Hand-over after the visit to the rice growers' group

The group wants a radio-controlled airboat that spreads granules on flooded paddies, so that nobody wades through the mud with a spreader on their back. One person steers it from the bank. They want five a year, for their own members.

**Work**
- Carry 10 kg of granules, at 0.8 kg per litre. The granules lie at up to 35 degrees.
- Spread 0.6 to 3 litres on 1,000 m², in runs 4 m apart. The dose is set by hand at the field and must hold while the speed wanders between 1 and 1.5 m/s.
- Before spreading, the water is let down to between 60 and 70 mm, over soft mud.
- Leftover granules must come out without tools.
- Work for two hours away from the shed. There is no mains supply at the paddies, but fuel cans are carried.

**Handling**
- Two people lift it empty: under 30 kg.
- It travels in a truck bed space 1.8 m long, 0.95 m wide and 0.9 m high.
- It gets set down full on the bank, and slewed round there.
- Hands press or pull with up to 50 N on the front of the propeller guard, on the housing of the controls, and straight up or down on the granule bin's lid.

**Safety**
- The propeller stands still while the engine or motor is started and idles, and is guarded round its sweep.
- If the radio signal or the control supply is lost, thrust and spreading stop.

**Surroundings:** mud, splashes, rain, granule dust and summer sun.

**Maker:** a local sheet metal and machining workshop. It will not make moulds for this number, and its deburring tumbler takes metal pieces up to 300 mm long.

---

**What shallow water and a full bin demand**

The boat must float with 10 kg aboard in 60 mm of water, yet something must measure the distance run, or the dose will follow the speed. A constant feed would give 50% more per metre at 1 m/s than at 1.5 m/s. The hard load cases are on land: the full boat standing partly on whatever reaches below the hull, and being slewed there.

**A bought hull, wide and flat**

I use a windsurf board with a solid foam core, cut down to 1,610 x 734 mm. A tray of 2 mm aluminium, 1.5 x 0.7 m and closed on top, needs about 2.5 m² of sheet, or 13.5 kg; the board weighs 5.8 kg and needs no mould.

I estimate 22 kg dry. The waterline area averages about 0.84 m² over the lowest 40 mm, so the full boat draws 32 / 840 = 0.038 m, or 38 mm, when level. Trim and heel take the deepest point to an estimated 55 mm. Beam gives stability: 1.2 x 0.7³ / 12 / 0.032 puts the metacentre about 1 m above the centre of buoyancy, higher than anything on the boat.

A 6 mm plywood deck plate with M6 tee nuts carries the machinery. No screw enters the foam.

**Thrust from a brush cutter engine**

Two hours at 0.8 kW is 1.6 kWh. At 0.15 kWh/kg that is 11 kg of battery, which takes the boat to its 30 kg limit even before a motor is added. A 26 cc two-stroke weighs 3 kg and refills from a can.

It turns a 406 mm three-bladed propeller directly. I estimate 46 N at 7,100 rpm. The ideal air speed through the disc is √(46 / (2 x 1.2 x 0.129)) = 12 m/s, so the ideal power is 560 W. The engine gives about 760 W at that speed, which leaves a quarter for losses. The engine's centrifugal clutch takes up at about 4,200 rpm, so the propeller stands still at starting and idle.

The engine hangs by its clutch flange in a 5 mm cradle on four rubber buffers. The shaft runs aft in a 32 mm tube. One sealed 6001 bearing, held between a shoulder and a circlip, locates the propeller and takes its thrust; the shaft's square end slides in the clutch drum.

**Guard and rudders**

Two hoops of 20 x 3 mm strip, 125 mm apart, stand at least 80 mm outside the blade tips. Four folded bars cross the front. A 2 mm steady plate, riveted to three of them and held by two struts, supports the tube near its aft end through a rubber grommet.

Two vanes of 420 x 90 mm stand in the propeller's jet. At about 18 m/s each sees 0.5 x 1.2 x 18² x 0.038 x 1.2 = 9 N. With 24 mm to the stock, the pair needs about 0.4 N m; the servo gives 0.67 N m rated and 2 N m peak. The vanes are near the edge of the jet, so the boat turns widely, and only under throttle.

**Metering by the metre**

A motor-driven meter would need a ground speed signal. A spoked wheel in the mud gives distance directly, so it drives the metering roller 1:1. Its tips run on a 320 mm radius, or 2.01 m for each turn.

The roller has six flutes of 140 mm² each. A sliding sleeve leaves 4 to 32 mm of them open. Filled to the rim, that is 6 x 140 x 4 / 2.01 = 1.7 ml per metre, up to 13 ml. Over the 250 m that 1,000 m² takes, it gives 0.42 to 3.3 litres.

A hinged arm would let the wheel follow the mud, but would need a joint or belt in the drive. I bolt the wheel at a fixed height, with its tips 80 mm below the hull, and accept a narrow range of water depth.

**The wheel on the bank**

The wheel bears about 140 N when the full boat stands on land, and I allow 70 N sideways at a spoke's tip when it is slewed. The spokes' length tilts the boat, but hardly changes how its weight is shared between the wheel and the hull's port edge. At the axle's 15 mm shoulder the moment is 140 x 0.116 + 70 x 0.32 = 39 N m, or 117 MPa against 215 MPa for 304 stainless. At the wheel pin's 4 mm hole, 25.5 N m gives at most 141 MPa.

The bracket is an arch of 8 mm aluminium plate. I estimate a peak of 145 MPa in it against 193 MPa, still to be tested. A 12 mm plywood hard point spreads the load over the foam.

If the roller jams, an M3 nylon bolt in the last coupling shears at about 2 N m: two sections x 5 mm² x 50 MPa x 4 mm. The link shaft floats between its pins, so wheel and roller may be 3 mm out of line.

**From bin to water**

The hopper holds about 14.7 litres over a 42 degree cone, steeper than the granules' 35; 10 kg needs 12.5. A servo slides a stainless gate under it. A chute feeds a 172 mm vaned disc, turned at 1,000 rpm by a 12 V gear motor. At full dose and 1.5 m/s, 16 g/s needs 0.016 x 105 x 0.08² = 0.011 N m, against 0.04 rated. A door behind the roller, on two thumb screws, empties the hopper.

**Stopping without a signal**

A sealed box to port holds an 11.1 V, 4 Ah battery, the receiver and a board with a 6 V converter for each servo. A relay on the engine's cradle must be held energised; at rest it earths the magneto. A lost signal, a flat battery or a broken lead to the relay's coil therefore stops the engine. A lost signal also stops the disc and shuts the gate. Without power the gate stays where it is, but the roller stops with the boat.

Leads leave the box downward through two glands. The relay's leads run under the engine bed, out of the propeller's inflow.

**Making five**

Brackets, bars and struts are laser-cut and folded from aluminium 5052. Pieces too long for the tumbler get their long edges broken on the mill. The control box and the spreader's housing, hopper, roller and disc are sintered from PA12 powder, which needs no mould and allows closed passages. Shafts are stainless bar. The wheel's centre is welded mild steel, painted, with bolted spring steel spokes.

**Assembly and service**

1. Glue down the hard point and deck plate with their tee nuts in place; screw on sleepers and rails.
2. Bolt on the stand, then the engine with its shaft and tube.
3. Slide the riveted cage over the tube from aft, then fit the propeller and rudders.
4. Fit the control box, then the spreader, built on the bench.
5. Fit the wheel, then lay the remaining leads.

The propeller is held by a nut and four screws, but it goes on before the rudder posts, so changing it may mean drilling out their rivets. A sheared bolt is replaced by nylon, never steel.

**Check against the brief**

Four changes called for below, to the spreading, the hopper's screw wells, the propeller's guard and the spreader's frame, are not yet in the model that follows; it can't be released until they are in it.

- Payload of 10 kg: met, 14.7 litres.
- Dose: 0.42 to 3.3 litres by calculation, to be calibrated. It follows distance, not speed, as long as the wheel doesn't slip; 3 litres also needs the flutes nine-tenths full. Both are to be measured. It is set by a thumb screw.
- Runs 4 m apart: missed at small doses, where I estimate a 3.5 m swath. At the largest dose about two thirds falls to starboard. The disc needs a faster motor and the chute a reshaped outlet, both to be settled over catch trays, at some cost in battery life.
- Water of 60 to 70 mm: not yet shown. The full boat's deepest point clears the mud by only 5 mm, by estimate, and the wheel stays in it by calculation only when level; trim and heel must be worked out, then both tested. One of the eight spokes is always in the mud only if the tips reach 320 x (1 - cos 22.5°) = 24 mm into it. Near empty the boat draws about 27 mm, so in 70 mm of water the tips must reach 70 - 27 + 24 = 67 mm below the hull. They reach 80 mm, which leaves 13 mm for trim, heel and grip. Spokes of a 282 mm radius would reach only 42 mm: they would miss the mud there, and the full boat in 60 mm of water would give them 20 mm of the 21 mm they need. Drag in the mud must still be worked out, and measured along with the speed: the full boat in 60 mm of water pushes the tips 58 mm into it, on one side only.
- Speed of 1 to 1.5 m/s: to be tested.
- Emptying without tools: missed by a few granules in the hopper's screw wells, which need plugs; the rest runs out with the gate opened by radio, and the wheel turned forward to clear the roller's flutes.
- Two hours: the disc, relay and receiver take 0.87 A, which leaves the servos 1.1 A on average, and less with a faster disc motor. To be tested; fuel is topped up from the can.
- Under 30 kg: 22 kg estimated, to be weighed.
- Truck space: met at 1,610 x 843 x 812 mm.
- Set down and slewed on the bank: the axle holds by calculation; spokes, bracket and hard point to be tested.
- Hand loads of 50 N: missed on the lid. The guard's bars hold: 50 x 0.605 / 4 = 7.6 N m on the lower one gives about 100 MPa against 193 MPa. The box's brace takes about 65 N from a push at the box's lid, and buckles at about 380 N. But the spreader's frame, of 7 mm wire, may bend under a front corner of the lid. Wire of 8 mm cuts its stress by a third; the eyes and clamps to suit it must still be worked out. The rest is to be tested.
- Propeller still at idle: met by the clutch if idle and choked starting stay below its 4,200 rpm; both speeds must be measured.
- Guarded round its sweep: missed. The hoops fend off a body, but a hand passes the 105 mm between them and the 68 to 84 mm gaps across the front. Below the lowest bar the front is open beside the struts, and the back is open between the rudder posts. Wire mesh must close all these openings, fine enough for its distance that no finger reaches the blades; thrust, so far only estimated, must then be measured. How the mesh is cut round the tube, struts and rudder gear, how it is held, and how it comes off to reach the propeller must still be worked out.
- Stop on lost signal or supply: the circuit stops the thrust, and on a lost signal the spreading too, to be tried before each launch. Without supply an open gate feeds the roller until the boat stops; how far it coasts must still be worked out.
- Mud, rain, dust and sun: the box, axle and disc have seals; to be tested. Seals don't answer the sun: the heat in the closed box and the ageing of the PA12 must still be worked out.

design.py (build123d, millimetres) builds the pieces and their assembly, and ends with product, the parts list, where each made piece names the folder of its shop programs. Its other words: bodies: what moves as one, the first standing still; joins: how the copies of a body hold; joints: a tree, each at 0 in the pose drawn; holds_by: the pair that keeps a setting, or hand, or load; stops: copies that meet at the end of a range; loops: pins that close a linkage; couples: gears, screws, belts and cables; cables: drawn only; order: each copy with the way it comes from, and how far; show: about six seconds of the product at work; along: threaded on before the wire is fixed; digs: goes into the ground; in_place: wound, tied or threaded where it sits; carries: the load of its use; yearly: how many are made in a year; spec: the ratings, loads, sizes and flows of such a product; drives: what moves each axis; tools: tool points with their payload. Part 1 of 5:

FILE: design.py
"""Radio-controlled paddy spreading airboat. x points to port, y aft from the nose, z up from the paddy's mud."""

import math

from build123d import *


# ---------------------------------------------------------------- features that many pieces share
LOW = (Align.CENTER, Align.CENTER, Align.MIN)
HIGH = (Align.CENTER, Align.CENTER, Align.MAX)
PORT, STARBOARD, AFT, FORE, UP, DOWN = (1, 0, 0), (-1, 0, 0), (0, 1, 0), (0, -1, 0), (0, 0, 1), (0, 0, -1)
ALONG_X, ALONG_Y, FLIP = Rot(0, 90, 0), Rot(-90, 0, 0), Rot(180, 0, 0)  # turn a piece's z to x, to y, or over
SIDES = (1, -1)
THIN, THICK = 2, 3  # the two aluminium sheets
CLEAR = {3: 3.4, 4: 4.5, 5: 5.5, 6: 6.6}  # clearance holes
PITCH = {3: 0.5, 4: 0.7, 5: 0.8, 6: 1, 8: 1.25}
RIVET_HOLE = 4.1
EDGE_BREAK = 0.3  # milled along the sheet pieces that are too long to tumble; their tabs, and sawn ends, are filed by hand
BARB, LID_PLAY = 0.6, 0.4  # how deep a snap catches, and the room round a lid's spigot
PILOT = {2.9: 2.3, 3.5: 2.8}  # for thread-forming screws in nylon


def sin(degrees):
    return math.sin(math.radians(degrees))


def cos(degrees):
    return math.cos(math.radians(degrees))


def tan(degrees):
    return math.tan(math.radians(degrees))


def aim(at, way):
    """A fastener's place: its head bears at this point and faces that way."""
    return Plane(origin=at, z_dir=way).location


def drill(places, d, depth, piece=Location()):
    """Holes at the fasteners' places; piece is where the drilled piece stands among them."""
    with Locations(*[piece.inverse() * place * Pos(0, 0, 0.5) for place in places]):
        Cylinder(d / 2, depth + 0.5, align=HIGH, mode=Mode.SUBTRACT)


def tap(places, d, depth):
    """Blind threads, drilled three pitches deeper."""
    drill(places, d, depth)
    drill(places, d - PITCH[d], depth + 3 * PITCH[d])


def pad(plane, across, along, through, radius=0, mode=Mode.ADD):
    """A rectangle between two pairs of limits on the plane, extruded between a third pair."""
    with BuildSketch(plane.offset(through[0])) as outline:
        with Locations((sum(across) / 2, sum(along) / 2)):
            Rectangle(abs(across[1] - across[0]), abs(along[1] - along[0]))
        if radius:
            fillet(outline.vertices(), radius)
    extrude(outline.sketch, amount=through[1] - through[0], dir=plane.z_dir, mode=mode)


def rod(place, d, start, end, mode=Mode.ADD):
    """A cylinder along the place's z."""
    with Locations(place * Pos(0, 0, (start + end) / 2)):
        Cylinder(d / 2, abs(end - start), mode=mode)


def turn(outside, inside=None, place=Location(), mode=Mode.ADD):
    """A revolve about z. Both outlines are (diameter, z), with z rising."""
    inside = inside or [(0, outside[0][1]), (0, outside[-1][1])]
    corners = list(dict.fromkeys((d / 2, z) for d, z in [*outside, *inside[::-1]]))
    with BuildSketch(Plane(place * Plane.XZ.location)) as half:
        Polygon(*corners, align=None)
    revolve(half.sketch, axis=Axis(place), mode=mode)


def slot(outline, travel, plane):
    """A hole of this (width, z) outline, drawn out along the plane's x."""
    sections = []
    for width, z in outline:
        with BuildSketch(plane.offset(z), mode=Mode.PRIVATE) as section:
            SlotCenterToCenter(travel, width)
        sections.append(plane.offset(z) * section.sketch_local)
    loft(sections, ruled=True, mode=Mode.SUBTRACT)


def flange(start, end, up, t, *legs):
    """An edge flange on a sheet of thickness t. start to end is the edge on the underside, with the sheet on its left.
    Each leg is (bend toward up, straight length) or (bend, length, inside radius); the usual radius is t."""
    start, edge = Vector(start), Vector(end) - Vector(start)
    plane = Plane(origin=start, x_dir=edge.cross(Vector(up)), z_dir=-edge)
    with BuildSketch(plane) as section:
        with BuildLine():
            tips = []
            for height in (0, t):
                at, heading = Vector(0, height), 0
                for bend, length, *inside in legs:
                    radius = (inside[0] if inside else t) + (t - height if bend > 0 else height)
                    JernArc(at, (cos(heading), sin(heading)), radius, bend)
                    heading += bend
                    centre = at + Vector(-sin(heading - bend), cos(heading - bend)) * math.copysign(radius, bend)
                    at = centre - Vector(-sin(heading), cos(heading)) * math.copysign(radius, bend)
                    if length:
                        Line(at, at := at + Vector(cos(heading), sin(heading)) * length)
                tips.append(at)
            Line((0, 0), (0, t))
            Line(*tips)
        make_face()
    extrude(section.sketch, amount=edge.length, dir=edge.normalized())


def even(rows):
    """Rows at even steps, on curves that pass through the given ones and never overshoot them."""
    steps = [math.hypot(b[0] - a[0], max(abs(v - u) for u, v in zip(a[1:5], b[1:5]))) for a, b in zip(rows, rows[1:])]
    rates = [[(v - u) / h for u, v in zip(a, b)] for a, b, h in zip(rows, rows[1:], steps)]
    slopes = [rates[0], *([2 * p * q / (p + q) if p * q > 0 else 0 for p, q in zip(a, b)] for a, b in zip(rates, rates[1:])), rates[-1]]
    out, count = [], 18 if len(rows) > 2 else 2
    for i in range(count):
        s, k = i * sum(steps) / (count - 1), 0
        while k < len(steps) - 1 and s > steps[k]:
            s, k = s - steps[k], k + 1
        t, h = s / steps[k], steps[k]
        out.append([(1 + 2 * t) * (1 - t) ** 2 * a + t * (1 - t) ** 2 * h * p + t * t * (3 - 2 * t) * b + t * t * (t - 1) * h * q
                    for a, b, p, q in zip(rows[k], rows[k + 1], slopes[k], slopes[k + 1])])
    return out


def tub(rows, wall=0, floor=0, roof=0, mode=Mode.ADD):
    """A loft through rounded rectangles (z, x0, x1, y0, y1, corner radius). With a wall, or one for each row, it is the room inside that loft."""
    walls = wall if isinstance(wall, tuple) else [wall] * len(rows)
    rows, sections = even([(*row, wall) for row, wall in zip(rows, walls)]), []
    for k, (z, *sides, radius, wall) in enumerate(rows):
        below, above = rows[max(k - 1, 0)], rows[min(k + 1, len(rows) - 1)]
        insets = [wall * math.hypot(1, (b - a) / (above[0] - below[0])) for a, b in zip(below[1:5], above[1:5])]
        x0, x1, y0, y1 = (side + way * inset for side, way, inset in zip(sides, 2 * SIDES, insets))
        with BuildSketch(Plane.XY.offset(z)) as section:
            with Locations(((x0 + x1) / 2, (y0 + y1) / 2)):
                RectangleRounded(x1 - x0, y1 - y0, radius - wall)
        sections.append(section.sketch)
    with BuildPart() as body:
        loft(sections)
        if floor:
            split(bisect_by=Plane.XY.offset(rows[0][0] + floor))
        if roof:
            split(bisect_by=Plane.XY.offset(rows[-1][0] - roof), keep=Keep.BOTTOM)
    add(body.part, mode=mode)


def bead(place, width, play):
    """A snap bead with its crest on the place's x: it leads in from +z at 27 degrees and lets go at 45."""
    proud = play + BARB
    with BuildSketch(Plane(place * Plane.XZ.location)) as section:
        Polygon((-0.5, -proud), (0, -proud), (proud, 0), (0, 2 * proud), (-0.5, 2 * proud), align=None)
    extrude(section.sketch, amount=width / 2, both=True)


def pin_outline(d, start, end, lead=0.5):
    return [(d - 2 * lead, start), (d, start + lead), (d, end - lead), (d - 2 * lead, end)]


def bore_outline(d, start, end, lead=0.5):
    return [(d + 2 * lead, start), (d, start + lead), (d, end - lead), (d + 2 * lead, end)]


# ---------------------------------------------------------------- hull: a bought board
KEEL = 80  # the hull is this far over the mud when the ground wheel just touches it; afloat, the wheel digs in
HULL_L, HULL_TOP, SEAM = 1610, KEEL + 104, KEEL + 72
HULL_PLAN = [(20, 88), (60, 156), (115, 200), (200, 242), (305, 282), (420, 316), (550, 342), (710, 359), (1000, 366), (1300, 367)]  # (y, half beam)
STERN_HALF, STERN_R, ROCKER_END = 364, 50, 900
DECK_ROUND = (22, 30, 22)  # how far the flat deck ends inside the side, nose and stern
BOTTOM_ROUND = (60, 480, 25)  # the same for the flat bottom: the nose has a long rocker
RAIL_ARC, RAIL_ROWS = (10, 80), 9  # the rail's section is this part of an ellipse
TRACK_Y, TRACK_L, TRACK_W, TRACK_H, TRACK_WALL, TRACK_FLOOR = 205, 186, 16, 20, 3.5, 6
PLATE_T, PLATE_Y, PLATE_HALF, PLATE_R = 6, (490, 1575), (262, 287), 25
DECK = HULL_TOP + PLATE_T
# the board shop lets a plywood hard point in flush, to spread the wheel's tilting load over the foam
HARD_POINT, HARD_POINT_T, HARD_POINT_R, GLUE_LINE = [(-188, 412), (-188, 768), (-305, 768), (-305, 465), (-293, 412)], 12, 8, 0.4
TEE_FLANGE, TEE_T, TEE_BARREL, TEE_H = 19, 1.2, 7.7, 5.7  # tee nuts, driven in from below before the wood is glued down
TEE_HOLE, TEE_SEAT = 8, (TEE_FLANGE + 1, 1.3)
PAD_AT, PAD_SIZE = Pos(-288, 528, HULL_TOP), (44, 46, 5)

# ---------------------------------------------------------------- rails and engine stand
STAND_Y, STAND_SPAN, REAR_Y = 1028, 93, 1463
SLEEPER_YS = (STAND_Y - STAND_SPAN, STAND_Y + STAND_SPAN, REAR_Y)
SLEEPER_W, SLEEPER_T, SLEEPER_HALVES = 30, 6, (245, 223, 223)
BASE = DECK + SLEEPER_T
RAIL_X, RAIL_Y, RAIL_SIZE = 198, (920, 1545), 25
RAIL_BOLT_X, RAIL_HOLE_Z = RAIL_X + 14, BASE + 15
LEAN, HEEL_X, FOOT_X, FOOT_BOLT_X, FOOT_HALF, FOOT_RISE = 15, 147, 192, 174, 108, 44
LEG_W, LEG_ENDS, LEG_SPAN = 35, (8, 178), 85
LEG_BOLTS_LOW, LEG_BOLTS_HIGH = [(0, 22), (0, 38)], [(-9, 162), (9, 162)]  # (across, along the leg)
BED_TOP, BED_Y, BED_DROP = 372, (918, 1176), 30
BED = Pos(0, STAND_Y, BED_TOP - THIN)
STAND_SIDES = [Pos(0, STAND_Y, BASE) * Rot(0, 0, turned) * Pos(HEEL_X, 0, 0) for turned in (0, 180)]
LEG_LEAN = [Rot(0, -LEAN, 0) * Pos(0, s * LEG_SPAN, 0) for s in SIDES]
LEGS = [side * leg for side in STAND_SIDES for leg in LEG_LEAN]
FOOT_SCREWS = [leg * aim((THICK, y, z), PORT) for leg in LEGS for y, z in LEG_BOLTS_LOW]
BED_SCREWS = [leg * aim((0, y, z), PORT) for leg in LEGS for y, z in LEG_BOLTS_HIGH]

# ---------------------------------------------------------------- engine and propeller shaft; y from the cylinder's axis
ENGINE_Y, THRUST_Z = 1005, 465
ENGINE = Pos(0, ENGINE_Y, THRUST_Z)
SHAFT_LINE = ENGINE * ALONG_Y
BORE, STROKE, CON_ROD = 34, 28, 58  # 25.4 cc
CASE_D, FAN_D, FAN_Y, CLUTCH_Y, REGISTER, CLUTCH_PCD = 72, 120, 30, 95, 62, 82  # 54 mm clutch class, four M6
MAIN_BEARINGS, CYLINDER_Z, FLYWHEEL_D, WRIST_Z = (-22, 14), (38, 113), 100, STROKE / 2 + CON_ROD
CROWN_Z = WRIST_Z + 19
MUFFLER, CLEANER = ((62, 112), (-26, 46), (22, 118)), ((-124, -94), (-34, 34), (40, 106))  # limits in x, y and z
TAIL_PIPE, TANK_NECK = Pos(92, 0, 48) * ALONG_Y, Pos(-64, 2, -30)
ISOLATOR_D, ISOLATOR_H, ISOLATOR_STUD = 20, 15, 18
ENGINE_FEET = [(s * 46, y) for y in (-40, 78) for s in SIDES]
FOOT_Z = BED_TOP + ISOLATOR_H - THRUST_Z
ISOLATORS = [Pos(x, ENGINE_Y + y, BED_TOP) for x, y in ENGINE_FEET]
SHROUD_ROWS = [(25, -92, 46, -50, 58, 14), (80, -93, 46, -51, 59, 14), (135, -92, 46, -51, 59, 15), (160, -88, 46, -45, 57, 16), (174, -74, 44, -28, 50, 16)]
COVER_ROWS = [(-8, 46, 116, -28, 50, 14), (8, 46, 127, -37, 60, 16), (60, 46, 130, -41, 63, 18), (112, 46, 129, -42, 63, 18), (142, 46, 118, -39, 60, 18), (163, 46, 88, -27, 52, 16)]
TANK_ROWS = [(-70, -80, 80, -20, 60, 14), (-62, -90, 90, -27, 66, 18), (-41, -90, 90, -27, 66, 18), (-30, -80, 80, -20, 60, 14)]
COWL_WALL, STARTER_Y, STARTER_D, STARTER_TILT = 2.5, -56, 124, 37
CARB_X, CARB_Z, LEVER_Y, LEVER_R, THROTTLE_TURN, CABLE_STOP_Z = -60, 72, 20, 16, 70, 112
CABLE_STOP = (CARB_X - LEVER_R + 2, LEVER_Y + 3, CABLE_STOP_Z)
LEVER_AT = ENGINE * Pos(CARB_X, LEVER_Y, CARB_Z) * Rot(0, -THROTTLE_TURN / 2, 0)
SHIELD_Y, SHIELD_BOLTS = -53, [(102, 62), (80, 8)]
SHIELD_OUTLINE = [(22, 141), (45, 141), (106, 131), (116, 116), (116, -32), (66, -14), (66, 50), (22, 62)]
SHIELD_SCREWS = [ENGINE * aim((x, SHIELD_Y - THIN, z), FORE) for x, z in SHIELD_BOLTS]
# the clutch takes up at about 4200 rpm, so the propeller stands still at idle
CRANK_END, SHOE_Y, SHOE_ARC, DRUM_D, DRUM_Y, STUB_D, STUB_END, SQUARE = 66, (72, 88), 160, 54, (74, 96), 15, 130, 7
BELL_D, BELL_FLANGE, BELL_NECK, BELL_END, TUBE_Y, TUBE_SEAT = 100, CLUTCH_Y + 7, 124, 162, 134, 28
BELL_OUTSIDE = [(REGISTER - 1.1, CLUTCH_Y - 4), (REGISTER - 0.1, CLUTCH_Y - 3.5), (REGISTER - 0.1, CLUTCH_Y), (BELL_D - 1, CLUTCH_Y), (BELL_D, CLUTCH_Y + 0.5),
                (BELL_D, BELL_FLANGE), (54, BELL_FLANGE), (44, BELL_NECK), (38, BELL_NECK + 4), (38, BELL_END - 1), (36, BELL_END)]
BELL_INSIDE = [(DRUM_D + 4.5, CLUTCH_Y - 4), (DRUM_D + 4.5, DRUM_Y[1] + 2), (STUB_D + 0.06, DRUM_Y[1] + 2), (STUB_D + 0.06, BELL_NECK), (24, BELL_NECK), (24, TUBE_Y),
               (TUBE_SEAT, TUBE_Y), (TUBE_SEAT, BELL_END - 0.5), (TUBE_SEAT + 1, BELL_END)]
PINCH_EAR, PINCH_SLIT = 9, 1.5
PINCH_SCREW = aim((-PINCH_EAR, -21, 151), STARBOARD)
CRADLE_T, CRADLE_R, CRADLE_HALF, CRADLE_TOP, CRADLE_NOSE, CRADLE_HOLE = 5, 8, 58, 42, -54, 58  # the engine hangs in it by its clutch flange
# The kill relay rides on an ear of the cradle, so that only its coil's leads cross the buffers; the engine keeps its own stop switch
CRADLE_EAR, RELAY_SIZE, RELAY_TAB = ((-96, -30), (-36, CRADLE_TOP)), (28, 28, 25), (16, 17, 2.6)
RELAY_AT = Plane(origin=(-78, BELL_FLANGE, 34), x_dir=PORT, z_dir=FORE).location  # from its tab's hole
RELAY_FOOT = RELAY_TAB[0] / 2 - 1 - RELAY_TAB[1] - RELAY_SIZE[1]
CRADLE_CLIP = RELAY_AT * Pos(9.5, -61, 0)
RELAY_SCREWS = [place * Pos(0, 0, -CRADLE_T) * FLIP for place in (RELAY_AT, CRADLE_CLIP)]
ROCKER_AT, ROCKER_CUTOUT, ROCKER_DEEP, ROCKER_THROW = Plane(origin=(-94, -14, 128), x_dir=DOWN, z_dir=STARBOARD).location, (19, 13), 16, 20
BELL_SCREWS = [Rot(0, 0, 45 + 90 * k) * Pos(CLUTCH_PCD / 2, 0, BELL_FLANGE + CRADLE_T) for k in range(4)]
CLUTCH_HOLES = [ALONG_Y * screw * Pos(0, 0, CLUTCH_Y - BELL_FLANGE - CRADLE_T) for screw in BELL_SCREWS]
BEARING_BORE, BEARING_D, BEARING_W, RING_D = 12, 28, 8, 17.1  # 6001-2RS
BEARING_SEAT = BEARING_D - 0.02  # N7
TUBE_D, TUBE_WALL, BEARING_END, TUBE_END = 32, 4, 340, 344
# a circlip holds the bearing, and with it the propeller, in the tube; a screw through the clutch housing's neck holds the tube
CIRCLIP_GROOVE, CIRCLIP_SLOT, CIRCLIP_T = 29.4, 1.3, 1.2  # DIN 472 28 x 1.2
TUBE_SCREW, TUBE_BOSS_H = aim((-20, 0, 148), STARBOARD), 6
TUBE_OUTSIDE = [(TUBE_SEAT - 1, TUBE_Y), (TUBE_SEAT - 0.02, TUBE_Y + 0.5), (TUBE_SEAT - 0.02, BELL_END + 1), (TUBE_D, BELL_END + 3), (TUBE_D, TUBE_END - 0.5), (TUBE_D - 1, TUBE_END)]
TUBE_INSIDE = [(TUBE_D - 2 * TUBE_WALL, TUBE_Y), (TUBE_D - 2 * TUBE_WALL, BEARING_END - BEARING_W), (BEARING_SEAT, BEARING_END - BEARING_W), (BEARING_SEAT, TUBE_END - 0.4), (BEARING_SEAT + 0.8, TUBE_END)]
PROP_Y, PROP_HUB_L, PROP_HUB_D, PROP_D, PROP_PITCH, PROP_PILOT, PROP_CLOCK = 370, 20, 42, 406, 152, 10, 20  # 16 x 6 inch, three blades: 46 N at 7100 rpm
PROP_BLADE = [(16, 20, 9), (50, 32, 6.5), (90, 36, 5), (130, 33, 4), (170, 26, 3), (194, 17, 2), (PROP_D / 2, 9, 1.2)]  # (radius, chord, thickness)
WASHER_Y, WASHER_T, SHAFT_D, SHAFT_END, DRIVER_D, DRIVER_T, DRIVER_HUB = PROP_Y + PROP_HUB_L, 5, 14, 410, 45, 10, 24  # propeller seat: 10 mm pilot, 45 mm face, M10 x 1.25
SPIGOT_D, SPIGOT_Y, SQUARE_AF = 9, (112, STUB_END + 2), SQUARE - 0.15  # the square goes into the drum with 0.15 of room and slides 2 mm each way: only the rear bearing locates the shaft
KEY_Y, KEY_W, KEY_L, KEY_FLOOR, KEY_ROOF = 355, 3, 16, PROP_PILOT / 2 - 1.8, PROP_PILOT / 2 + 1.4  # DIN 6885
SHAFT_OUTSIDE = [(SQUARE - 1, SPIGOT_Y[0]), (SPIGOT_D, SPIGOT_Y[0] + 1.5), (SPIGOT_D, SPIGOT_Y[1]), (SHAFT_D, SPIGOT_Y[1] + 2.5), (SHAFT_D, BEARING_END - BEARING_W),
                 (BEARING_BORE, BEARING_END - BEARING_W), (BEARING_BORE, BEARING_END - 1), (BEARING_BORE - 1, BEARING_END - 0.5), (PROP_PILOT, BEARING_END - 0.5), (PROP_PILOT, SHAFT_END - 1), (PROP_PILOT - 2, SHAFT_END)]
DRIVER_OUTSIDE = [(16, BEARING_END), (16, BEARING_END + 3), (DRIVER_HUB, BEARING_END + 5), (DRIVER_HUB, PROP_Y - DRIVER_T), (DRIVER_D - 1, PROP_Y - DRIVER_T), (DRIVER_D, PROP_Y - DRIVER_T + 0.5), (DRIVER_D, PROP_Y - 0.5), (DRIVER_D - 1, PROP_Y)]
DRIVER_INSIDE = bore_outline(PROP_PILOT, BEARING_END, PROP_Y)
WASHER_OUTSIDE = pin_outline(PROP_HUB_D - 2, WASHER_Y, WASHER_Y + WASHER_T)
WASHER_INSIDE = [(10.2, WASHER_Y), (10.2, WASHER_Y + WASHER_T)]
PROP_SCREWS = [Rot(0, 0, 45 + 90 * k) * Pos(15, 0, WASHER_Y + WASHER_T) for k in range(4)]

# ---------------------------------------------------------------- servos: standard size, 40 x 20, holes 49.5 x 10
SERVO_CASE, SERVO_W, SERVO_EARS, SERVO_EAR_T, SERVO_UP, SERVO_DOWN = (-30.3, 10.1), 20, (-37.35, 17.15), 2.5, 10, 26.7
SERVO_HOLE_XS, SERVO_HOLE_Y, SERVO_LEAD_Z = (-34.85, 14.65), 5, -22.7
SERVO_SCREWS = [Pos(x, s * SERVO_HOLE_Y, SERVO_EAR_T) for x in SERVO_HOLE_XS for s in SIDES]
SERVO_WINDOW = (SERVO_CASE[0] - 0.3, SERVO_CASE[1] + 0.3), (-SERVO_W / 2 - 0.3, SERVO_W / 2 + 0.3)
HORN_R, HORN_TOP, HORN_T, SPLINE_D, SERVO_COLLAR = 25, 16.6, 4, 5.9, 11.6
HORN_TIP = Pos(HORN_R, 0, HORN_TOP)
PIN_D, PIN_L = 4, 4  # a sleeve under a screw's head keeps the gate, or the throttle wire's eye, on its horn

# throttle servo and its bracket
THROTTLE_Y, THROTTLE_X, THROTTLE_Z, THROTTLE_SWING, STOP_Z = 1150, 30, BED_TOP + 28, 44, BED_TOP + 84
BRACKET_X, BRACKET_NECK, BRACKET_SHOULDER = (THROTTLE_X - 45, THROTTLE_X + 39), THROTTLE_X + 11, BED_TOP + 46
THROTTLE_BRACKET = Pos(0, THROTTLE_Y, BED_TOP)
THROTTLE_SERVO = Pos(THROTTLE_X, THROTTLE_Y, THROTTLE_Z) * ALONG_Y
THROTTLE_HORN = THROTTLE_SERVO * Rot(0, 0, -THROTTLE_SWING / 2)
ADJUSTER_AT = Pos(THROTTLE_X + HORN_R - 1, THROTTLE_Y + HORN_TOP + PIN_L / 2, STOP_Z)
BRACKET_RIVETS = [Pos(x, THROTTLE_Y + 15, BED_TOP + THIN) for x in (BRACKET_X[0] + 14, BRACKET_X[1] - 14)]

# ---------------------------------------------------------------- cage; x and z from its centre, y from the front hoop
CAGE_Y, CAGE_Z, HOOP_R, HOOP_W, HOOP_GAP = 1310, 495, 312, 20, 125
CAGE = Pos(0, CAGE_Y, CAGE_Z)
HOOP_KNEE, HOOP_SHIN, HOOP_FOOT_Z = 15, 15, BASE + 4  # the reverse bend at each foot and the straight above it
HOOP_MID = HOOP_R - THICK / 2
HOOP_OPEN = math.degrees(math.asin((RAIL_X - THICK / 2 + HOOP_KNEE) / math.hypot(HOOP_MID + HOOP_KNEE, HOOP_SHIN)) + math.atan2(HOOP_SHIN, HOOP_MID + HOOP_KNEE))
KNEE_Z = -(HOOP_MID + HOOP_KNEE) * cos(HOOP_OPEN) - HOOP_SHIN * sin(HOOP_OPEN)
BARS = {"top": (215, 12), "upper": (118, 12), "middle": (13, 24), "lower": (-77, 12)}  # (height, width)
BAR_BACK, BAR_LIP = -HOOP_W / 2 - THIN, 10
TIE_ANGLES, TIE_W, WIDE_TIE_ANGLE, WIDE_TIE_ARC = (0, -40, 94, -94, 109, -109), 20, 39, 9
STEADY_Y = BAR_BACK - THIN
STEADY_HOLE, STEADY_STRAP = 40, 28
STEADY_OUTLINE = [(STEADY_STRAP / 2, BARS["upper"][0] + 6), (STEADY_STRAP / 2, 26), (30, 22), (92, BARS["lower"][0] - 8)]  # port half
STEADY_RIVETS = [aim((x, STEADY_Y - THIN, BARS[bar][0]), FORE) for bar, x in (("upper", 0), ("middle", 18), ("middle", -18), ("lower", 40), ("lower", -40))]
STRUT_TOP, STRUT_W, STRUT_TAB = (38, -12), 24, 22
STRUT_END = (RAIL_X - 22, RAIL_HOLE_Z - CAGE_Z + 3)
STRUT_SLOPE = math.degrees(math.atan2(STRUT_END[1] - STRUT_TOP[1], STRUT_END[0] - STRUT_TOP[0]))
STRUT_RIVETS = [aim((s * (STRUT_TOP[0] + d * cos(STRUT_SLOPE)), STEADY_Y - 2 * THIN, STRUT_TOP[1] + d * sin(STRUT_SLOPE)), FORE) for s in SIDES for d in (0, 45)]
HOOP_SCREWS = [aim((s * (RAIL_X + THICK), CAGE_Y + y, RAIL_HOLE_Z), (s, 0, 0)) for y in (0, HOOP_GAP) for s in SIDES]
STRUT_SCREWS = [aim((s * (RAIL_X + THICK), CAGE_Y + STEADY_Y - 3 * THIN - 12, RAIL_HOLE_Z), (s, 0, 0)) for s in SIDES]


def on_hoop(angle, y=0, proud=0):
    """A place on the outside of a hoop, so many degrees to port of its crown."""
    return Rot(0, angle, 0) * Pos(0, y, HOOP_R + proud)


def bar_angle(bar):
    return math.degrees(math.acos(BARS[bar][0] / HOOP_R))


SHELF_ANGLE, SHELF_CREASE, SHELF_Z, SHELF_X, SHELF_END = 60, 4.5, 128, 320, 202
SHELF_RIVETS = [on_hoop(angle, y, THICK) for angle in (SHELF_ANGLE, SHELF_ANGLE - SHELF_CREASE) for y in (0, HOOP_GAP)]
WIDE_TIE = on_hoop(WIDE_TIE_ANGLE - WIDE_TIE_ARC / 2)
BAR_RIVETS = [on_hoop(s * bar_angle(bar), 2, THIN) for bar in BARS for s in SIDES]
TIE_RIVETS = [on_hoop(angle, y, THIN) for angle in (*TIE_ANGLES, WIDE_TIE_ANGLE - 2.5, WIDE_TIE_ANGLE + 2.5) for y in (0, HOOP_GAP)]

# ---------------------------------------------------------------- rudders, in the cage's frame
RUDDER_X, RUDDER_Y, RUDDER_TURN, STOCK_D = 145, 187, 35, 6
BLOCK_BORE, BLOCK_SIZE, BLOCK_ENDS, BLOCK_BOLTS = STOCK_D + 0.2, 14, (-49, 8), (-42, -26)  # acetal pivot blocks
POST_X, POST_W, POST_ANGLE, POST_BOLT_X = RUDDER_X - BLOCK_SIZE / 2 - THICK, 32, 21, 158
POST_Y = REAR_Y - CAGE_Y
POST_RIVETS = [on_hoop(s * POST_ANGLE, HOOP_GAP, THICK) for s in SIDES]
REAR_BAR_Z, REAR_BAR_W = 135, 30
REAR_BAR_RIVETS = [aim((s * (POST_X + THICK), POST_Y + dy, REAR_BAR_Z + dz), (s, 0, 0)) for s in SIDES for dy, dz in ((-5, -9), (10, 9))]
PILLAR_H, PILLAR_W, PILLAR_T, STEER_X, STEER_Y, STANDOFF_L, BALL_W, LINK_L = 40, 24, 10, 290, 160, 25, 7, 20
STEER_SERVO = Pos(STEER_X, STEER_Y, SHELF_Z + THICK + PILLAR_H) * Rot(0, 0, -90)
PILLARS = [STEER_SERVO * Pos(x, 0, 0) * Rot(0, 0, turned) for x, turned in zip(SERVO_HOLE_XS, (180, 0))]
PILLAR_FACE = SERVO_WINDOW[0][1] - SERVO_HOLE_XS[1]
PILLAR_BUSH, PILLAR_BUSH_D = aim((PILLAR_FACE + PILLAR_T, 0, SERVO_LEAD_Z), PORT), 10  # passes the servo's three-way plug
PILLAR_SCREWS = [pillar * Pos(0, s * SERVO_HOLE_Y, -PILLAR_H - THICK) * FLIP for pillar in PILLARS for s in SIDES]
DRAG_Z = SHELF_Z + THICK + PILLAR_H + HORN_TOP + STANDOFF_L + BALL_W / 2
TILLER_Z, TILLER_T, TILLER_HUB = DRAG_Z + BALL_W / 2, 8, 14
TIE_Z, LINK_Y = TILLER_Z + TILLER_T + BALL_W / 2, RUDDER_Y + HORN_R
RUDDERS = [Pos(s * RUDDER_X, RUDDER_Y, TILLER_Z) for s in SIDES]  # from the tiller's underside
VANE_T, VANE_CHORD, VANE_TOP, VANE_H = 1.5, (-12, 78), -BLOCK_SIZE - 0.4, 420
VANE_SCREWS = [aim((STOCK_D / 2 + VANE_T, 0, VANE_TOP - 20 - k * (VANE_H - 40) / 3), PORT) for k in range(4)]
BLOCK_ZS = (-BLOCK_SIZE / 2, VANE_TOP - VANE_H - 2 - BLOCK_SIZE / 2)
STOCK_OUTSIDE = pin_outline(STOCK_D, BLOCK_ZS[1] - BLOCK_SIZE / 2 - 3, TILLER_T)
BLOCKS = [rudder * Pos(0, 0, z) for rudder in RUDDERS for z in BLOCK_ZS]
BLOCK_SCREWS = [rudder * aim((s * BLOCK_SIZE / 2, y, z), (s, 0, 0)) for rudder, s in zip(RUDDERS, SIDES) for z in BLOCK_ZS for y in BLOCK_BOLTS]
DRAG_SKEW = math.degrees(math.atan2(STEER_Y - RUDDER_Y, STEER_X - RUDDER_X))
BALLS = [Pos(STEER_X, STEER_Y + HORN_R, DRAG_Z) * Rot(0, 0, DRAG_SKEW + 180), Pos(RUDDER_X, LINK_Y, DRAG_Z) * Rot(0, 0, DRAG_SKEW),
         Pos(RUDDER_X, LINK_Y, TIE_Z) * Rot(0, 0, 180), Pos(-RUDDER_X, LINK_Y, TIE_Z)]
BALL_D, DRAG_L, TIE_L = 6.5, 130, 270

# ---------------------------------------------------------------- radio box, from the middle of its underside
BOX_X, BOX_Y, BOX_Z = 183, 1175, 372
BOX = Pos(BOX_X, BOX_Y, BOX_Z)
BOX_ROWS = [(0, -59, 59, -106, 106, 20), (44, -62, 62, -109, 109, 23)]
BOX_WALL, BOX_RIM, BOX_H, LID_T, LID_INSET = 2.5, (68, 115, 29), 60, 4, 4
RIM_WALL, SKIRT_Z, CORD_D, CORD_ROOM, CORD_Z = 10, 48, 3, 2, 55.5  # the lid's skirt carries a foam cord, squeezed by a third against the stiff rim
# A long latch on each side springs from the wall and hooks squarely over a ledge of the lid; it is pulled out by its lip
LATCH_HALF, LATCH_T, LATCH_GAP, LATCH_ROOT, LATCH_CATCH, LEDGE_T = 62, 1.8, 1, 28, 2, 2
LATCH_X, HOOK_Z = BOX_RIM[0] + LATCH_GAP, BOX_H + LEDGE_T + 0.3
LATCH_TOP, LATCH_LIP = HOOK_Z + 4.7, 2
CREST = 2 * (LID_PLAY + BARB)  # from a spigot's end to its bead's crest
BOX_SHELF_X, BOX_SHELF_Y, BOX_SHELF_DROP = 125, (1078, 1286), 38
BOX_POST_Y, BOX_POST_SIZE = 1138, 30
BOX_POST = Pos(RAIL_X, BOX_POST_Y, BASE + 5) * Rot(0, 0, 90)
BOX_POST_L = BOX_Z - 2 * THIN - BASE - 5
BRACE_ENDS, BRACE_W = ((1266, BOX_Z - 26), (1394, RAIL_HOLE_Z + 2)), 28
BRACE = Pos(RAIL_X - THIN, *BRACE_ENDS[0]) * Rot(math.degrees(math.atan2(BRACE_ENDS[1][1] - BRACE_ENDS[0][1], BRACE_ENDS[1][0] - BRACE_ENDS[0][0])), 0, 0)
BOX_RAIL_RIVETS = [aim((RAIL_X + THICK, y, z), PORT) for y, z in ((BOX_POST_Y + 10, RAIL_HOLE_Z), (BOX_POST_Y + 22, RAIL_HOLE_Z), BRACE_ENDS[1])]
BOX_SHELF_RIVETS = [aim((RAIL_X + THIN, y, z), PORT) for y, z in ((BOX_POST_Y + 16, BOX_Z - 32), (BOX_POST_Y + 16, BOX_Z - 18), BRACE_ENDS[0])]
BOX_SCREWS = [Pos(x, y, -THIN) * FLIP for x, y in ((-50, -84), (0, 5), (-46, 62), (0, 62))]
GLANDS, GLAND_H, GLAND_BORE, GLAND_SEAL = [Pos(x, 88, 0) * FLIP for x in (-38, -4)], 23, 10, (13.2, 6, 16)
RELAY_LEAD_D = 1.4
LEADS = {"gate": (0, 2.8, 0.5, 3), "motor +": (0, -2.6, 2, 1.8), "motor -": (0, -2.6, -0.8, 1.8), "relay +": (0, 1.3, -3.4, RELAY_LEAD_D), "relay -": (0, -1.3, -3.4, RELAY_LEAD_D),
         "rudder": (1, 2.5, 0, 3), "throttle": (1, -2.5, 0, 3), "aerial": (1, 0, 3.2, 3)}  # (gland, x and y in its seal, diameter)
BATTERY_AT, BATTERY_SIZE, STRAP_SPAN = Pos(-8, -61, BOX_WALL), (68, 74, 23), 43
STRAP_W = 12
CUSHION_SIZE, STRAP_Z = (60, STRAP_W, 3), BATTERY_SIZE[2] + 2  # the strap squeezes its foam by a third
STRAP_AT = BATTERY_AT * Pos(0, 5, 0)
STRAP_SCREWS = [STRAP_AT * Pos(s * STRAP_SPAN, 0, STRAP_Z + THIN) for s in SIDES]
BOARD_AT, BOARD_SIZE, BOARD_T, BOARD_HOLE = Pos(0, 15, 15), (104, 66), 1.6, 3.2
BOARD_HOLES = [(sx * 47.5, sy * 28.5) for sx in SIDES for sy in SIDES]
BOARD_SCREWS = [BOARD_AT * Pos(x, y, BOARD_T) for x, y in BOARD_HOLES]
PLUGS = {"battery": (-34, -27), "switch": (-25, -27), "motor": (14, -27), "relay": (34, -27),
         "rudder": (-37.5, 28.5), "throttle": (-12.5, 28.5), "gate": (12.5, 28.5), "receiver": (22, 28.5)}  # pin 1 of each
TERMINAL_PITCH, BATTERY_PLUG_H = 5, 18
RECEIVER_AT, RECEIVER_SIZE = Pos(34, 76, BOX_WALL), (24, 40, 14)
SWITCH_WALL, SWITCH_PIVOT, SWITCH_THROW = 5.5, 8, 26
SWITCH_TAGS = [Pos(x, 0, -28) for x in (-9.5, 0)]
SWITCH_AT = Plane(origin=(BOX_ROWS[1][2] - SWITCH_WALL, -78, 30), x_dir=DOWN, z_dir=PORT).location  # outboard and forward, away from blades and exhaust; down is off

# ---------------------------------------------------------------- spreader, from the middle of the metering roller
AXLE_Y, AXLE_Z = 588, 320
SPREADER = Pos(0, AXLE_Y, AXLE_Z)
AXLE_LINE = SPREADER * ALONG_X
DISC_Y, SEAT_Z, NECK_D = -78, 74, 104
DISC_AXIS = Pos(0, DISC_Y, 0)
COLUMN = [(68, -65), (67, -60), (56, -48), (50, -30), (50, 48), (42, 66), (22, 72)]  # (radius, z) of the motor's housing
BARREL_AT, BARREL_D, BARREL_X, SHELL = Pos(0, -136, 26) * ALONG_X, 84, (-38, 52), 3
CAP_D, CAP_H, CAP_SPIGOT, CAP_WALL, CAP_FINGER = 80, 17, 15, 2.4, 8
CASE_X, CASE_HALF, CASE_Z, CASE_R, CASE_RIBS = (33, 106), 35, (-72, 54), 12, (-36, -14, 8, 30)
COVER_T = 6
COVER_SCREWS = [aim((CASE_X[1] + 3, s * 26.5, z), PORT) for s in SIDES for z in (-63.5, 45.5)]
WIRE_D, WIRE_R, FRAME_HALF, FRAME_Y, PRONG_Y = 7, 14, 150, (478, 718), (528, 590)
LUG_X, LUG_Y, PRONG_X, PRONG_Z = 104, (-36, -8), 90, 65
LUG_INSERTS = [aim((s * LUG_X, sum(LUG_Y) / 2, PRONG_Z), (s, 0, 0)) for s in SIDES]
LUG_INSERT_L, LUG_SCREW_L, PRONG_HOLE = 6, 25, 3.2  # each screw seats on its insert, and runs on through its prong as a cross pin
PRONG_EYES, EYE_D, EYE_H = [aim((s * PRONG_X, LUG_Y[0], PRONG_Z), FORE) for s in SIDES], 16, 3
EYE_BORE, EYE_FLOAT, EYE_LEAD = WIRE_D + 0.3, 1.2, 0.5  # the port eye locates the frame; the starboard one is a slot, which takes a span that is out by 1.2 either way
HOPPER_SCREWS = [Pos(s * x, y, SEAT_Z + SHELL) for x, y in ((41, -8), (30, 30)) for s in SIDES]
HOPPER_ROWS = [(SEAT_Z, -56, 56, -56, 56, 40), (90, -92, 92, -78, 100, 48), (112, -128, 128, -102, 144, 50), (145, -140, 140, -116, 162, 50),
               (185, -141, 141, -114, 168, 50), (230, -140, 140, -97, 172, 50), (275, -140, 140, -78, 171, 50)]
BAND_ROWS = [(272, -138, 138, -77, 169, 48), (325, -136, 136, -56, 166, 48)]  # a sunk band runs round under the shoulder
SHOULDER_ROWS = [(322, -138, 138, -59, 168, 50), (350, -133, 133, -45, 160, 48), (372, -122, 122, -29, 141, 42)]
HOPPER_WALL, MOUTH, COLLAR_H, TONGUE_W, TONGUE_T = 2, (-118, 118, -24, 132, 38), 12, 20, 1.5
HOPPER_WALLS = (3.5, 3, 2.5, *[HOPPER_WALL] * 4)  # thicker in the bottom, which bears the load
CONE_SLOPE, CONE_D, CONE_RING = 42, (62, 420), 102  # an inner cone, steeper than granules lie
POWDER_HOLES = [Pos(s * 66, y, SEAT_Z - 2) * FLIP for s in SIDES for y in (-36, 56)]  # empty the room under the cone
LID_TAB = ((-20, 20), (126, 154), (378, 382))  # over the aft tongue
HOPPER_LID_ROWS = [(372, -124, 124, -30, 138, 42), (385, -123, 123, -28, 136, 42), (394, -116, 116, -19, 128, 40), (398, -98, 98, -2, 110, 32)]
# the roller, dose sleeve, gate, drain door, chute
ROLLER_D, ROLLER_X, ROLLER_PIN_X, LINE_D = 44, (-31.5, 15.5), 12, 8
FLUTES, FLUTE_D, FLUTE_R, FLUTE_END = 6, 16, 19, 8
RIM_D, RIM_L, RIM_SEAT = 49, 3, 6  # the roller's rim runs in a seat behind the cap
CHAMBER_D, CHAMBER_X, BUSH_D, BUSH_L = 46, (-34, 17), 10, 10
BUSH_SEAT = BUSH_D + 0.2  # the roller keeps one bush in by its flange, the coupling the other
DOSE_OPEN, DOSE_LIMITS, DOSE_TICK, FINGER_PLAY = 12, (4, 32), 4, 0.3
FINGER_L, SLEEVE_L, SLEEVE_D, SLEEVE_HUB = FLUTE_END - DOSE_LIMITS[0] - ROLLER_X[0], 31.5, ROLLER_D - 2 * FINGER_PLAY, 20
SLEEVE = AXLE_LINE * Pos(0, 0, FLUTE_END - DOSE_OPEN - FINGER_L)
DOSE_INSERT, DOSE_SCREW = aim((0, SLEEVE_HUB / 2 + 1, -16), AFT), aim((0, LINE_D / 2 + 8, -16), AFT)
YOKE_X = FLUTE_END - DOSE_LIMITS[1] - FINGER_L - SLEEVE_L
YOKE_END, YOKE_HALF, YOKE_ARM = YOKE_X - 9.5, 9, (26, 32)
ROLLER_CAP_SCREWS = [aim((CHAMBER_X[0] - 4, s * 28, 0), STARBOARD) for s in SIDES]
THROAT_X, THROAT_Y, THROAT_TOP, FEED_X, FEED_Y = (-11, 11), (-7, 19), 52, (-24, 11), (-30, -2)
WIPER_T, WIPER_Z, WIPER_ROOT = 4, (22.3, 39.3), 30  # a rubber lip sweeps the flutes level; a proud grain that passes it drops down the chute
# The chute gathers the granules to its neck, and a cone in its floor fans them out round the disc's hub, so that they leave ahead and to both sides
CHUTE_ROWS, CHUTE_WALL = [(-22, *FEED_X, *FEED_Y, 2), (-40, -8, 8, -36, -17, 7), (-72, -22, 22, -63, -44, 6)], 2
FAN_CONE_D, FAN_CONE_TIP = 14, (0, -22, -46)
SPOUT_HALF, SPOUT_Y = 25, (-66, -28)
DOOR_HALF, DOOR_TOP, DOOR_FLANGE, DOOR_T = 11, 33, ((-27, 27), (-18, 36.5)), 4  # with the door off and the gate open, the hopper runs empty past the roller
DOOR_INSERTS = [aim((s * 19, CASE_HALF, 10), AFT) for s in SIDES]
DOOR_SCREWS = [insert * Pos(0, 0, DOOR_T) for insert in DOOR_INSERTS]
GATE_Z, GATE_T, GATE_HALF, GATE_TIP, GATE_SWING, GATE_PLAY = 40, 1.5, 23, -14.5, 60, 0.3
GATE_BEVEL, GATE_LAND, GUIDE = 30, 0.3, 3  # the gate runs in guides all along, and shuts under a rubber lip over the open throat
LIP_T, LIP_Z, LIP_ROOT = 3, (GATE_Z + GATE_T + 0.1, 54), 47
GATE_SERVO = Pos(86, 12, GATE_Z - HORN_TOP - 1.6) * Rot(0, 0, 90)
GATE_HORN = GATE_SERVO * Rot(0, 0, 180 - GATE_SWING / 2)
GATE_PIN = (GATE_HORN * HORN_TIP).position
GATE_TRAVEL = 2 * HORN_R * sin(GATE_SWING / 2)
LEAD_HOLE = aim((48, CASE_HALF - 1, -50), AFT)
MOTOR_Z, MOTOR_OFF, MOTOR_RING, MOTOR_ROOM, MOTOR_PLATE_D = -55, 7, 31, 92, 96
MOTOR_L, MOTOR_FLAT = 49.8, 2.5
MOTOR_TAGS = [Pos(s * 11, -MOTOR_OFF, -MOTOR_L - 6) for s in SIDES]
MOTOR_AT = DISC_AXIS * Pos(0, 0, MOTOR_Z) * Rot(0, 180, 0)
MOTOR_SCREWS = [Pos(0, -MOTOR_OFF, SHELL) * Rot(0, 0, angle) * Pos(MOTOR_RING / 2, 0, 0) for angle in (210, 270, 330)]
MOTOR_PLATE_SCREWS = [Rot(0, 0, 30 + 120 * k) * Pos(41, 0, SHELL) for k in range(3)]
GAP_SEAL, DISC_Z, DISC_SET_Z, DISC_HUB_D = (13, 14), 32, 18.5, 34  # down from the motor's face; a gap seal and the hub's flinger keep dust out without drag
DISC_HUB_OUTSIDE = [(11, 6.5), (12, 7), (12, 15), (21, 15), (22, 15.5), (22, DISC_Z - 8), (DISC_HUB_D, DISC_Z - 8), (DISC_HUB_D, DISC_Z - 0.5), (DISC_HUB_D - 1, DISC_Z)]
DISC_HUB_INSIDE = bore_outline(6, 6.5, DISC_Z, 0.3)
DISC_D, DISC_FLAT, DISC_DISH, DISC_VANES, VANE_TIP, VANE_RISE = 172, 66, 7, 6, 80, 9
DISC_SCREWS = [Rot(0, 0, 30 + 120 * k) * Pos(13, 0, DISC_Z + SHELL) for k in range(3)]
FRAME_SIDE = [(PRONG_X, PRONG_Y[1], AXLE_Z + PRONG_Z), (PRONG_X, PRONG_Y[0], AXLE_Z + PRONG_Z), (FRAME_HALF, FRAME_Y[0], DECK + WIRE_D / 2), (FRAME_HALF, FRAME_Y[1], DECK + WIRE_D / 2)]
FRAME_PATH = FRAME_SIDE + [(-x, y, z) for x, y, z in FRAME_SIDE[::-1]]
CLAMP_Y, CLAMP_L, CLAMP_T, CLAMP_BOLT, CLAMP_PITCH = 607, 95, 1.5, 24, 44
CLAMP_FREE = 8  # degrees by which the roof springs open on the wire
CLAMPS = [Pos(s * FRAME_HALF, CLAMP_Y, DECK) * Rot(0, 0, 90 - 90 * s) for s in SIDES]
CLAMP_SCREWS = [Pos(CLAMP_BOLT, s * CLAMP_PITCH / 2, CLAMP_T) for s in SIDES]
REST_W, REST_Y, REST_TOP, REST_FOOT, REST_SLOPE = 70, 55, 68, 790, 54
REST_SCREWS = [aim((s * 18, REST_Y + THIN, 58), AFT) for s in SIDES]

# ---------------------------------------------------------------- ground wheel and its shaft line; z of these pieces is x of the boat
WHEEL_X, SPOKES, WHEEL_CLOCK = -460, 8, 82.5
SPOKE_W, SPOKE_T, SPOKE_ROOT, SPOKE_R, SPOKE_TIP, SPOKE_BEND, SPOKE_BOLT = 28, 2, 32, 257, 72, 44, 65
WHEEL_DISC_D, WHEEL_DISC_T, LUG_W, LUG_T, LUG_END, LUG_SLOT = 105, 3, 22, 4, 76, 10
WHEEL = AXLE_LINE * Pos(0, 0, WHEEL_X) * Rot(0, 0, 90 + WHEEL_CLOCK)
SPOKE_PLACES = [WHEEL * Rot(0, 0, 360 / SPOKES * k) for k in range(SPOKES)]
SPOKE_SCREW = aim((SPOKE_BOLT, SPOKE_T, 0), AFT)
AXLE_D, AXLE_END, BOSS_D, BOSS_SEAT, BOSS_PIN_X, BOSS_END = 18, WHEEL_X - 16, 28, 24, WHEEL_X + 22, WHEEL_X + 30
JOURNAL_D, JOURNAL_W, JOURNAL_RING = 15, 7, 19.2  # 6902-2RS
BOSS_OUTSIDE = [(BOSS_SEAT - 1, AXLE_END + 2), (BOSS_SEAT, AXLE_END + 2.5), (BOSS_SEAT, WHEEL_X + WHEEL_DISC_T / 2), (BOSS_D, WHEEL_X + WHEEL_DISC_T / 2), (BOSS_D, BOSS_END - 0.5), (BOSS_D - 1, BOSS_END)]
BOSS_INSIDE = bore_outline(JOURNAL_D, AXLE_END + 2, BOSS_END)
HOUSING_X, HOUSING_W, HOUSING_H, HOUSING_BORE, SEAL_W = (-352, -274), 44, 36, 24, 7
WHEEL_BEARINGS = (HOUSING_X[0] + SEAL_W + 1, HOUSING_X[1] - JOURNAL_W)
AXLE_PLAY = 0.5  # end play between the axle's shoulder and its pinned coupling, so that the pin never braces the bearings against each other
AXLE_SHOULDER = WHEEL_BEARINGS[0] - AXLE_PLAY
COUPLING_D, COUPLING_L, COUPLING_PIN, COUPLING_XS = 19, 40, 9, (HOUSING_X[1], -142)
COUPLING_OUTSIDE, COUPLING_INSIDE = pin_outline(COUPLING_D, 0, COUPLING_L), bore_outline(LINE_D, 0, COUPLING_L)
LINE_PINS = [x + d for x in COUPLING_XS for d in (COUPLING_PIN, COUPLING_L - COUPLING_PIN)]
# The line's last pin is a nylon bolt. If the roller jams it shears at about 2 N m, a third of what the link shaft bears, and every other piece stays in its place
SHEAR_HOLE, SHEAR_BOLT_L = 3.2, 25
SHEAR_BOLT = AXLE_LINE * aim((-COUPLING_D / 2, 0, LINE_PINS[3]), STARBOARD)
AXLE_OUTSIDE = [(JOURNAL_D - 1, AXLE_END), (JOURNAL_D, AXLE_END + 0.5), (JOURNAL_D, BOSS_END), *pin_outline(AXLE_D, BOSS_END, AXLE_SHOULDER), (JOURNAL_D, AXLE_SHOULDER),
                (JOURNAL_D, HOUSING_X[1] - 1), (JOURNAL_D - 1, HOUSING_X[1] - 0.5), (LINE_D - 0.03, HOUSING_X[1] - 0.5), (LINE_D - 0.03, HOUSING_X[1] + 17.5), (LINE_D - 1, HOUSING_X[1] + 18)]

LINK_D, LINK_SLOT = 7.5, (6.4, 3.4)  # the link swivels on one pin and slides on the other: wheel and roller may be 3 mm out of line
LINK_SHAFT_OUTSIDE = pin_outline(LINK_D, COUPLING_XS[0] + 22, COUPLING_XS[1] + 18)
ROLLER_SHAFT_OUTSIDE = pin_outline(LINE_D, COUPLING_XS[1] + 22, CHAMBER_X[1] + BUSH_L - 1)
ARCH_X, ARCH_W, ARCH_T, ARCH_R, ARCH_HALF, ARCH_SLOPE, ARCH_FOOT, ARCH_BOLTS = -283, 26, 8, 12, 23, 66, 54, (132, 155)
ARCH_CROWN, ARCH_BLEND = 29, 5  # the top plate blends into the crown ahead of the bends, and has no hole where it leaves the arch
ARCH_Z = HOUSING_H / 2
HOUSING_SCREWS = [Pos(x, s * 16, ARCH_Z + ARCH_T) for x in (-330, -287) for s in SIDES]

# ---------------------------------------------------------------- cable clips
CLIP_SIZE, CLIP_T, BUNDLE_D, LEAD_D, CLIP_REACH, CLIP_GRIP = 12, 1.2, 8, 3, 9.5, 2.6
BUNDLE_CLIPS = [Pos(62, y, DECK) * Rot(0, 0, -90) for y in (880, 780)]
# Screwed P-clips hold the aerial taut along the box's brace and up the port post, and the rudder's lead on the hoop
BRACE_CLIPS = [BRACE * Pos(0, along, 4) * Rot(0, -90, 0) for along in (45, 150)]
POST_CLIPS = [Plane(origin=(POST_X, REAR_Y - 8.5, z), x_dir=FORE, z_dir=STARBOARD).location for z in range(238, 679, 110)]
CROWN_CLIP = CAGE * on_hoop(6, HOOP_GAP - 4, -THICK) * Plane(origin=(0, 0, 0), x_dir=FORE, z_dir=DOWN).location
RUDDER_CLIP = CAGE * on_hoop(99.5, 4) * Rot(0, 0, 90)
# The kill relay's leads run under the bed, out of the propeller's inflow, and come up through a grommet to a clip on the cradle
BED_CLIPS = [Plane(origin=(x, y, BED_TOP - THIN), x_dir=way, z_dir=DOWN).location for x, y, way in ((83, 1163, PORT), (-25, 1124, FORE))]
BED_GROMMET, GROMMET_HOLE = Pos(-76, 1090, BED_TOP), 12
LEAD_CLIPS = [*BRACE_CLIPS, *POST_CLIPS, CROWN_CLIP, RUDDER_CLIP, *BED_CLIPS]

# ---------------------------------------------------------------- screws into the deck's tee nuts; none reaches the board
LONG_DECK_SCREWS = [Pos(s * x, y, BASE + THICK) for y, inner in zip(SLEEPER_YS, (FOOT_BOLT_X, FOOT_BOLT_X, POST_BOLT_X)) for x in (RAIL_BOLT_X, inner) for s in SIDES]
SHORT_DECK_SCREWS, DECK_WASHER = [clamp * screw for clamp in CLAMPS for screw in CLAMP_SCREWS] + [Pos(s * 22, REST_FOOT, DECK + THIN) for s in SIDES], 1.6
ARCH_SCREWS = [Pos(ARCH_X, AXLE_Y + s * y, HULL_TOP + ARCH_T) for s in SIDES for y in ARCH_BOLTS]
PLATE_NUTS, HARD_POINT_NUTS = ([Pos(p.position.X, p.position.Y, 0) * FLIP for p in screws] for screws in (LONG_DECK_SCREWS + SHORT_DECK_SCREWS, ARCH_SCREWS))
PLATE_AT, HARD_POINT_AT = Pos(0, 0, HULL_TOP), Pos(0, 0, HULL_TOP - HARD_POINT_T)


# ================================================================ hull
def hull_rows(up):
    """(z, setback of side, nose and stern) from the seam to the deck (up = 1) or the bottom (-1)."""
    first, last = RAIL_ARC
    high, reaches = (HULL_TOP - SEAM, DECK_ROUND) if up > 0 else (SEAM - KEEL, BOTTOM_ROUND)
    angles = [first + (last - first) * k / (RAIL_ROWS - 1) for k in range(RAIL_ROWS)]
    return [(SEAM + up * high * (sin(t) - sin(first)) / (sin(last) - sin(first)), *(reach * (cos(first) - cos(t)) / (cos(first) - cos(last)) for reach in reaches)) for t in angles]


def waterline(z, side, nose, stern):
    half, end, radius = STERN_HALF - side, HULL_L - stern, STERN_R - side / 2
    port = [(w * half / STERN_HALF, y + nose * max(0, 1 - y / ROCKER_END), z) for y, w in HULL_PLAN] + [(half, end - radius, z)]
    points = [Vector(-x, y, z) for x, y, z in port[::-1]] + [Vector(0, nose, z)] + [Vector(p) for p in port]
    plan, run = [(0, 0), *HULL_PLAN, (HULL_L - STERN_R, STERN_HALF)], [0]
    for a, b in zip(plan, plan[1:]):
        run.append(run[-1] + math.dist(a, b))
    corner = radius * (1 - cos(45))
    return Wire([Edge.make_spline(points, [Vector(FORE), Vector(AFT)], parameters=[-s for s in run[:0:-1]] + run, scale=False),
                 Edge.make_three_point_arc(points[-1], (half - corner, end - corner, z), (half - radius, end, z)),
                 Edge.make_line((half - radius, end, z), (radius - half, end, z)),
                 Edge.make_three_point_arc((radius - half, end, z), (corner - half, end - corner, z), points[0])])


def make_surfboard():
    with BuildPart() as board:
        for up in SIDES:
            add(Solid.make_loft([waterline(*row) for row in hull_rows(up)]))
        pad(Plane.XY, (-TRACK_W / 2, TRACK_W / 2), (TRACK_Y - TRACK_L / 2, TRACK_Y + TRACK_L / 2), (HULL_TOP - TRACK_H, HULL_TOP + 1), 4, Mode.SUBTRACT)
        with BuildSketch(Plane(HARD_POINT_AT)):
            add(rounded(HARD_POINT, HARD_POINT_R))
            offset(amount=GLUE_LINE)
        extrude(amount=HARD_POINT_T + 1, mode=Mode.SUBTRACT)
    return board.part


def make_track():
    with BuildPart() as track:
        with BuildSketch():
            RectangleRounded(TRACK_L, TRACK_W, 4)
        extrude(amount=-TRACK_H)
        with BuildSketch():
            SlotOverall(TRACK_L - 2 * TRACK_WALL, TRACK_W - 2 * TRACK_WALL)
        extrude(amount=TRACK_FLOOR - TRACK_H, mode=Mode.SUBTRACT)
    return track.part


def rounded(corners, radius):
    with BuildSketch(mode=Mode.PRIVATE) as outline:
        Polygon(*corners, align=None)
        fillet(outline.vertices(), radius)
    return outline.sketch


def deck_panel(corners, radius, t, nuts):
    """Plywood, drilled and counterbored from below for tee nuts."""
    with BuildPart() as panel:
        extrude(rounded(corners, radius), amount=t, dir=UP)
        drill(nuts, TEE_HOLE, t + 1)
        drill(nuts, *TEE_SEAT)
    return panel.part


def make_deck_plate():
    port = list(zip(PLATE_HALF, PLATE_Y))
    return deck_panel(port + [(-x, y) for x, y in port[::-1]], PLATE_R, PLATE_T, PLATE_NUTS)


def make_hard_point():
    return deck_panel(HARD_POINT, HARD_POINT_R, HARD_POINT_T, HARD_POINT_NUTS)


def make_deck_pad():
    with BuildPart() as rubber:
        with BuildSketch():
            RectangleRounded(*PAD_SIZE[:2], 4)
        extrude(amount=PAD_SIZE[2])
    return rubber.part


# ================================================================ rails and stand
def sleeper(k):
    with BuildPart() as bar:
        Box(2 * SLEEPER_HALVES[k], SLEEPER_W, SLEEPER_T, align=LOW)
        drill(LONG_DECK_SCREWS[4 * k:4 * k + 4], CLEAR[6], 12, Pos(0, SLEEPER_YS[k], DECK))
    return bar.part


def make_front_sleeper():
    return sleeper(0)


def make_middle_sleeper():
    return sleeper(1)


def make_rear_sleeper():
    return sleeper(2)


def rail_place(side):
    return Pos(side * RAIL_X, sum(RAIL_Y) / 2, BASE) * Rot(0, 0, 90 - 90 * side)


def rail(side):
    with BuildPart() as angle:
        with BuildSketch(Plane.XZ):
            Rectangle(RAIL_SIZE, THICK, align=Align.MIN)
            Rectangle(THICK, RAIL_SIZE, align=Align.MIN)
        extrude(amount=(RAIL_Y[1] - RAIL_Y[0]) / 2, both=True)
        drill(LONG_DECK_SCREWS, CLEAR[6], 4, rail_place(side))
        drill(HOOP_SCREWS + STRUT_SCREWS, CLEAR[5], 4, rail_place(side))
        if side > 0:
            drill(BOX_RAIL_RIVETS, RIVET_HOLE, 4, rail_place(side))
    return angle.part


def make_port_rail():
    return rail(1)


def make_starboard_rail():
    return rail(-1)


def make_stand_foot():
    heel = 2 * THICK * tan((90 - LEAN) / 2)
    with BuildPart() as foot:
        pad(Plane.XY, (heel, FOOT_X - HEEL_X), (-FOOT_HALF, FOOT_HALF), (0, THICK))
        flange((heel, FOOT_HALF, 0), (heel, -FOOT_HALF, 0), UP, THICK, (90 - LEAN, FOOT_RISE))
        drill(LONG_DECK_SCREWS, CLEAR[6], 4, STAND_SIDES[0])
        drill(FOOT_SCREWS, CLEAR[5], 4, STAND_SIDES[0])
    return foot.part
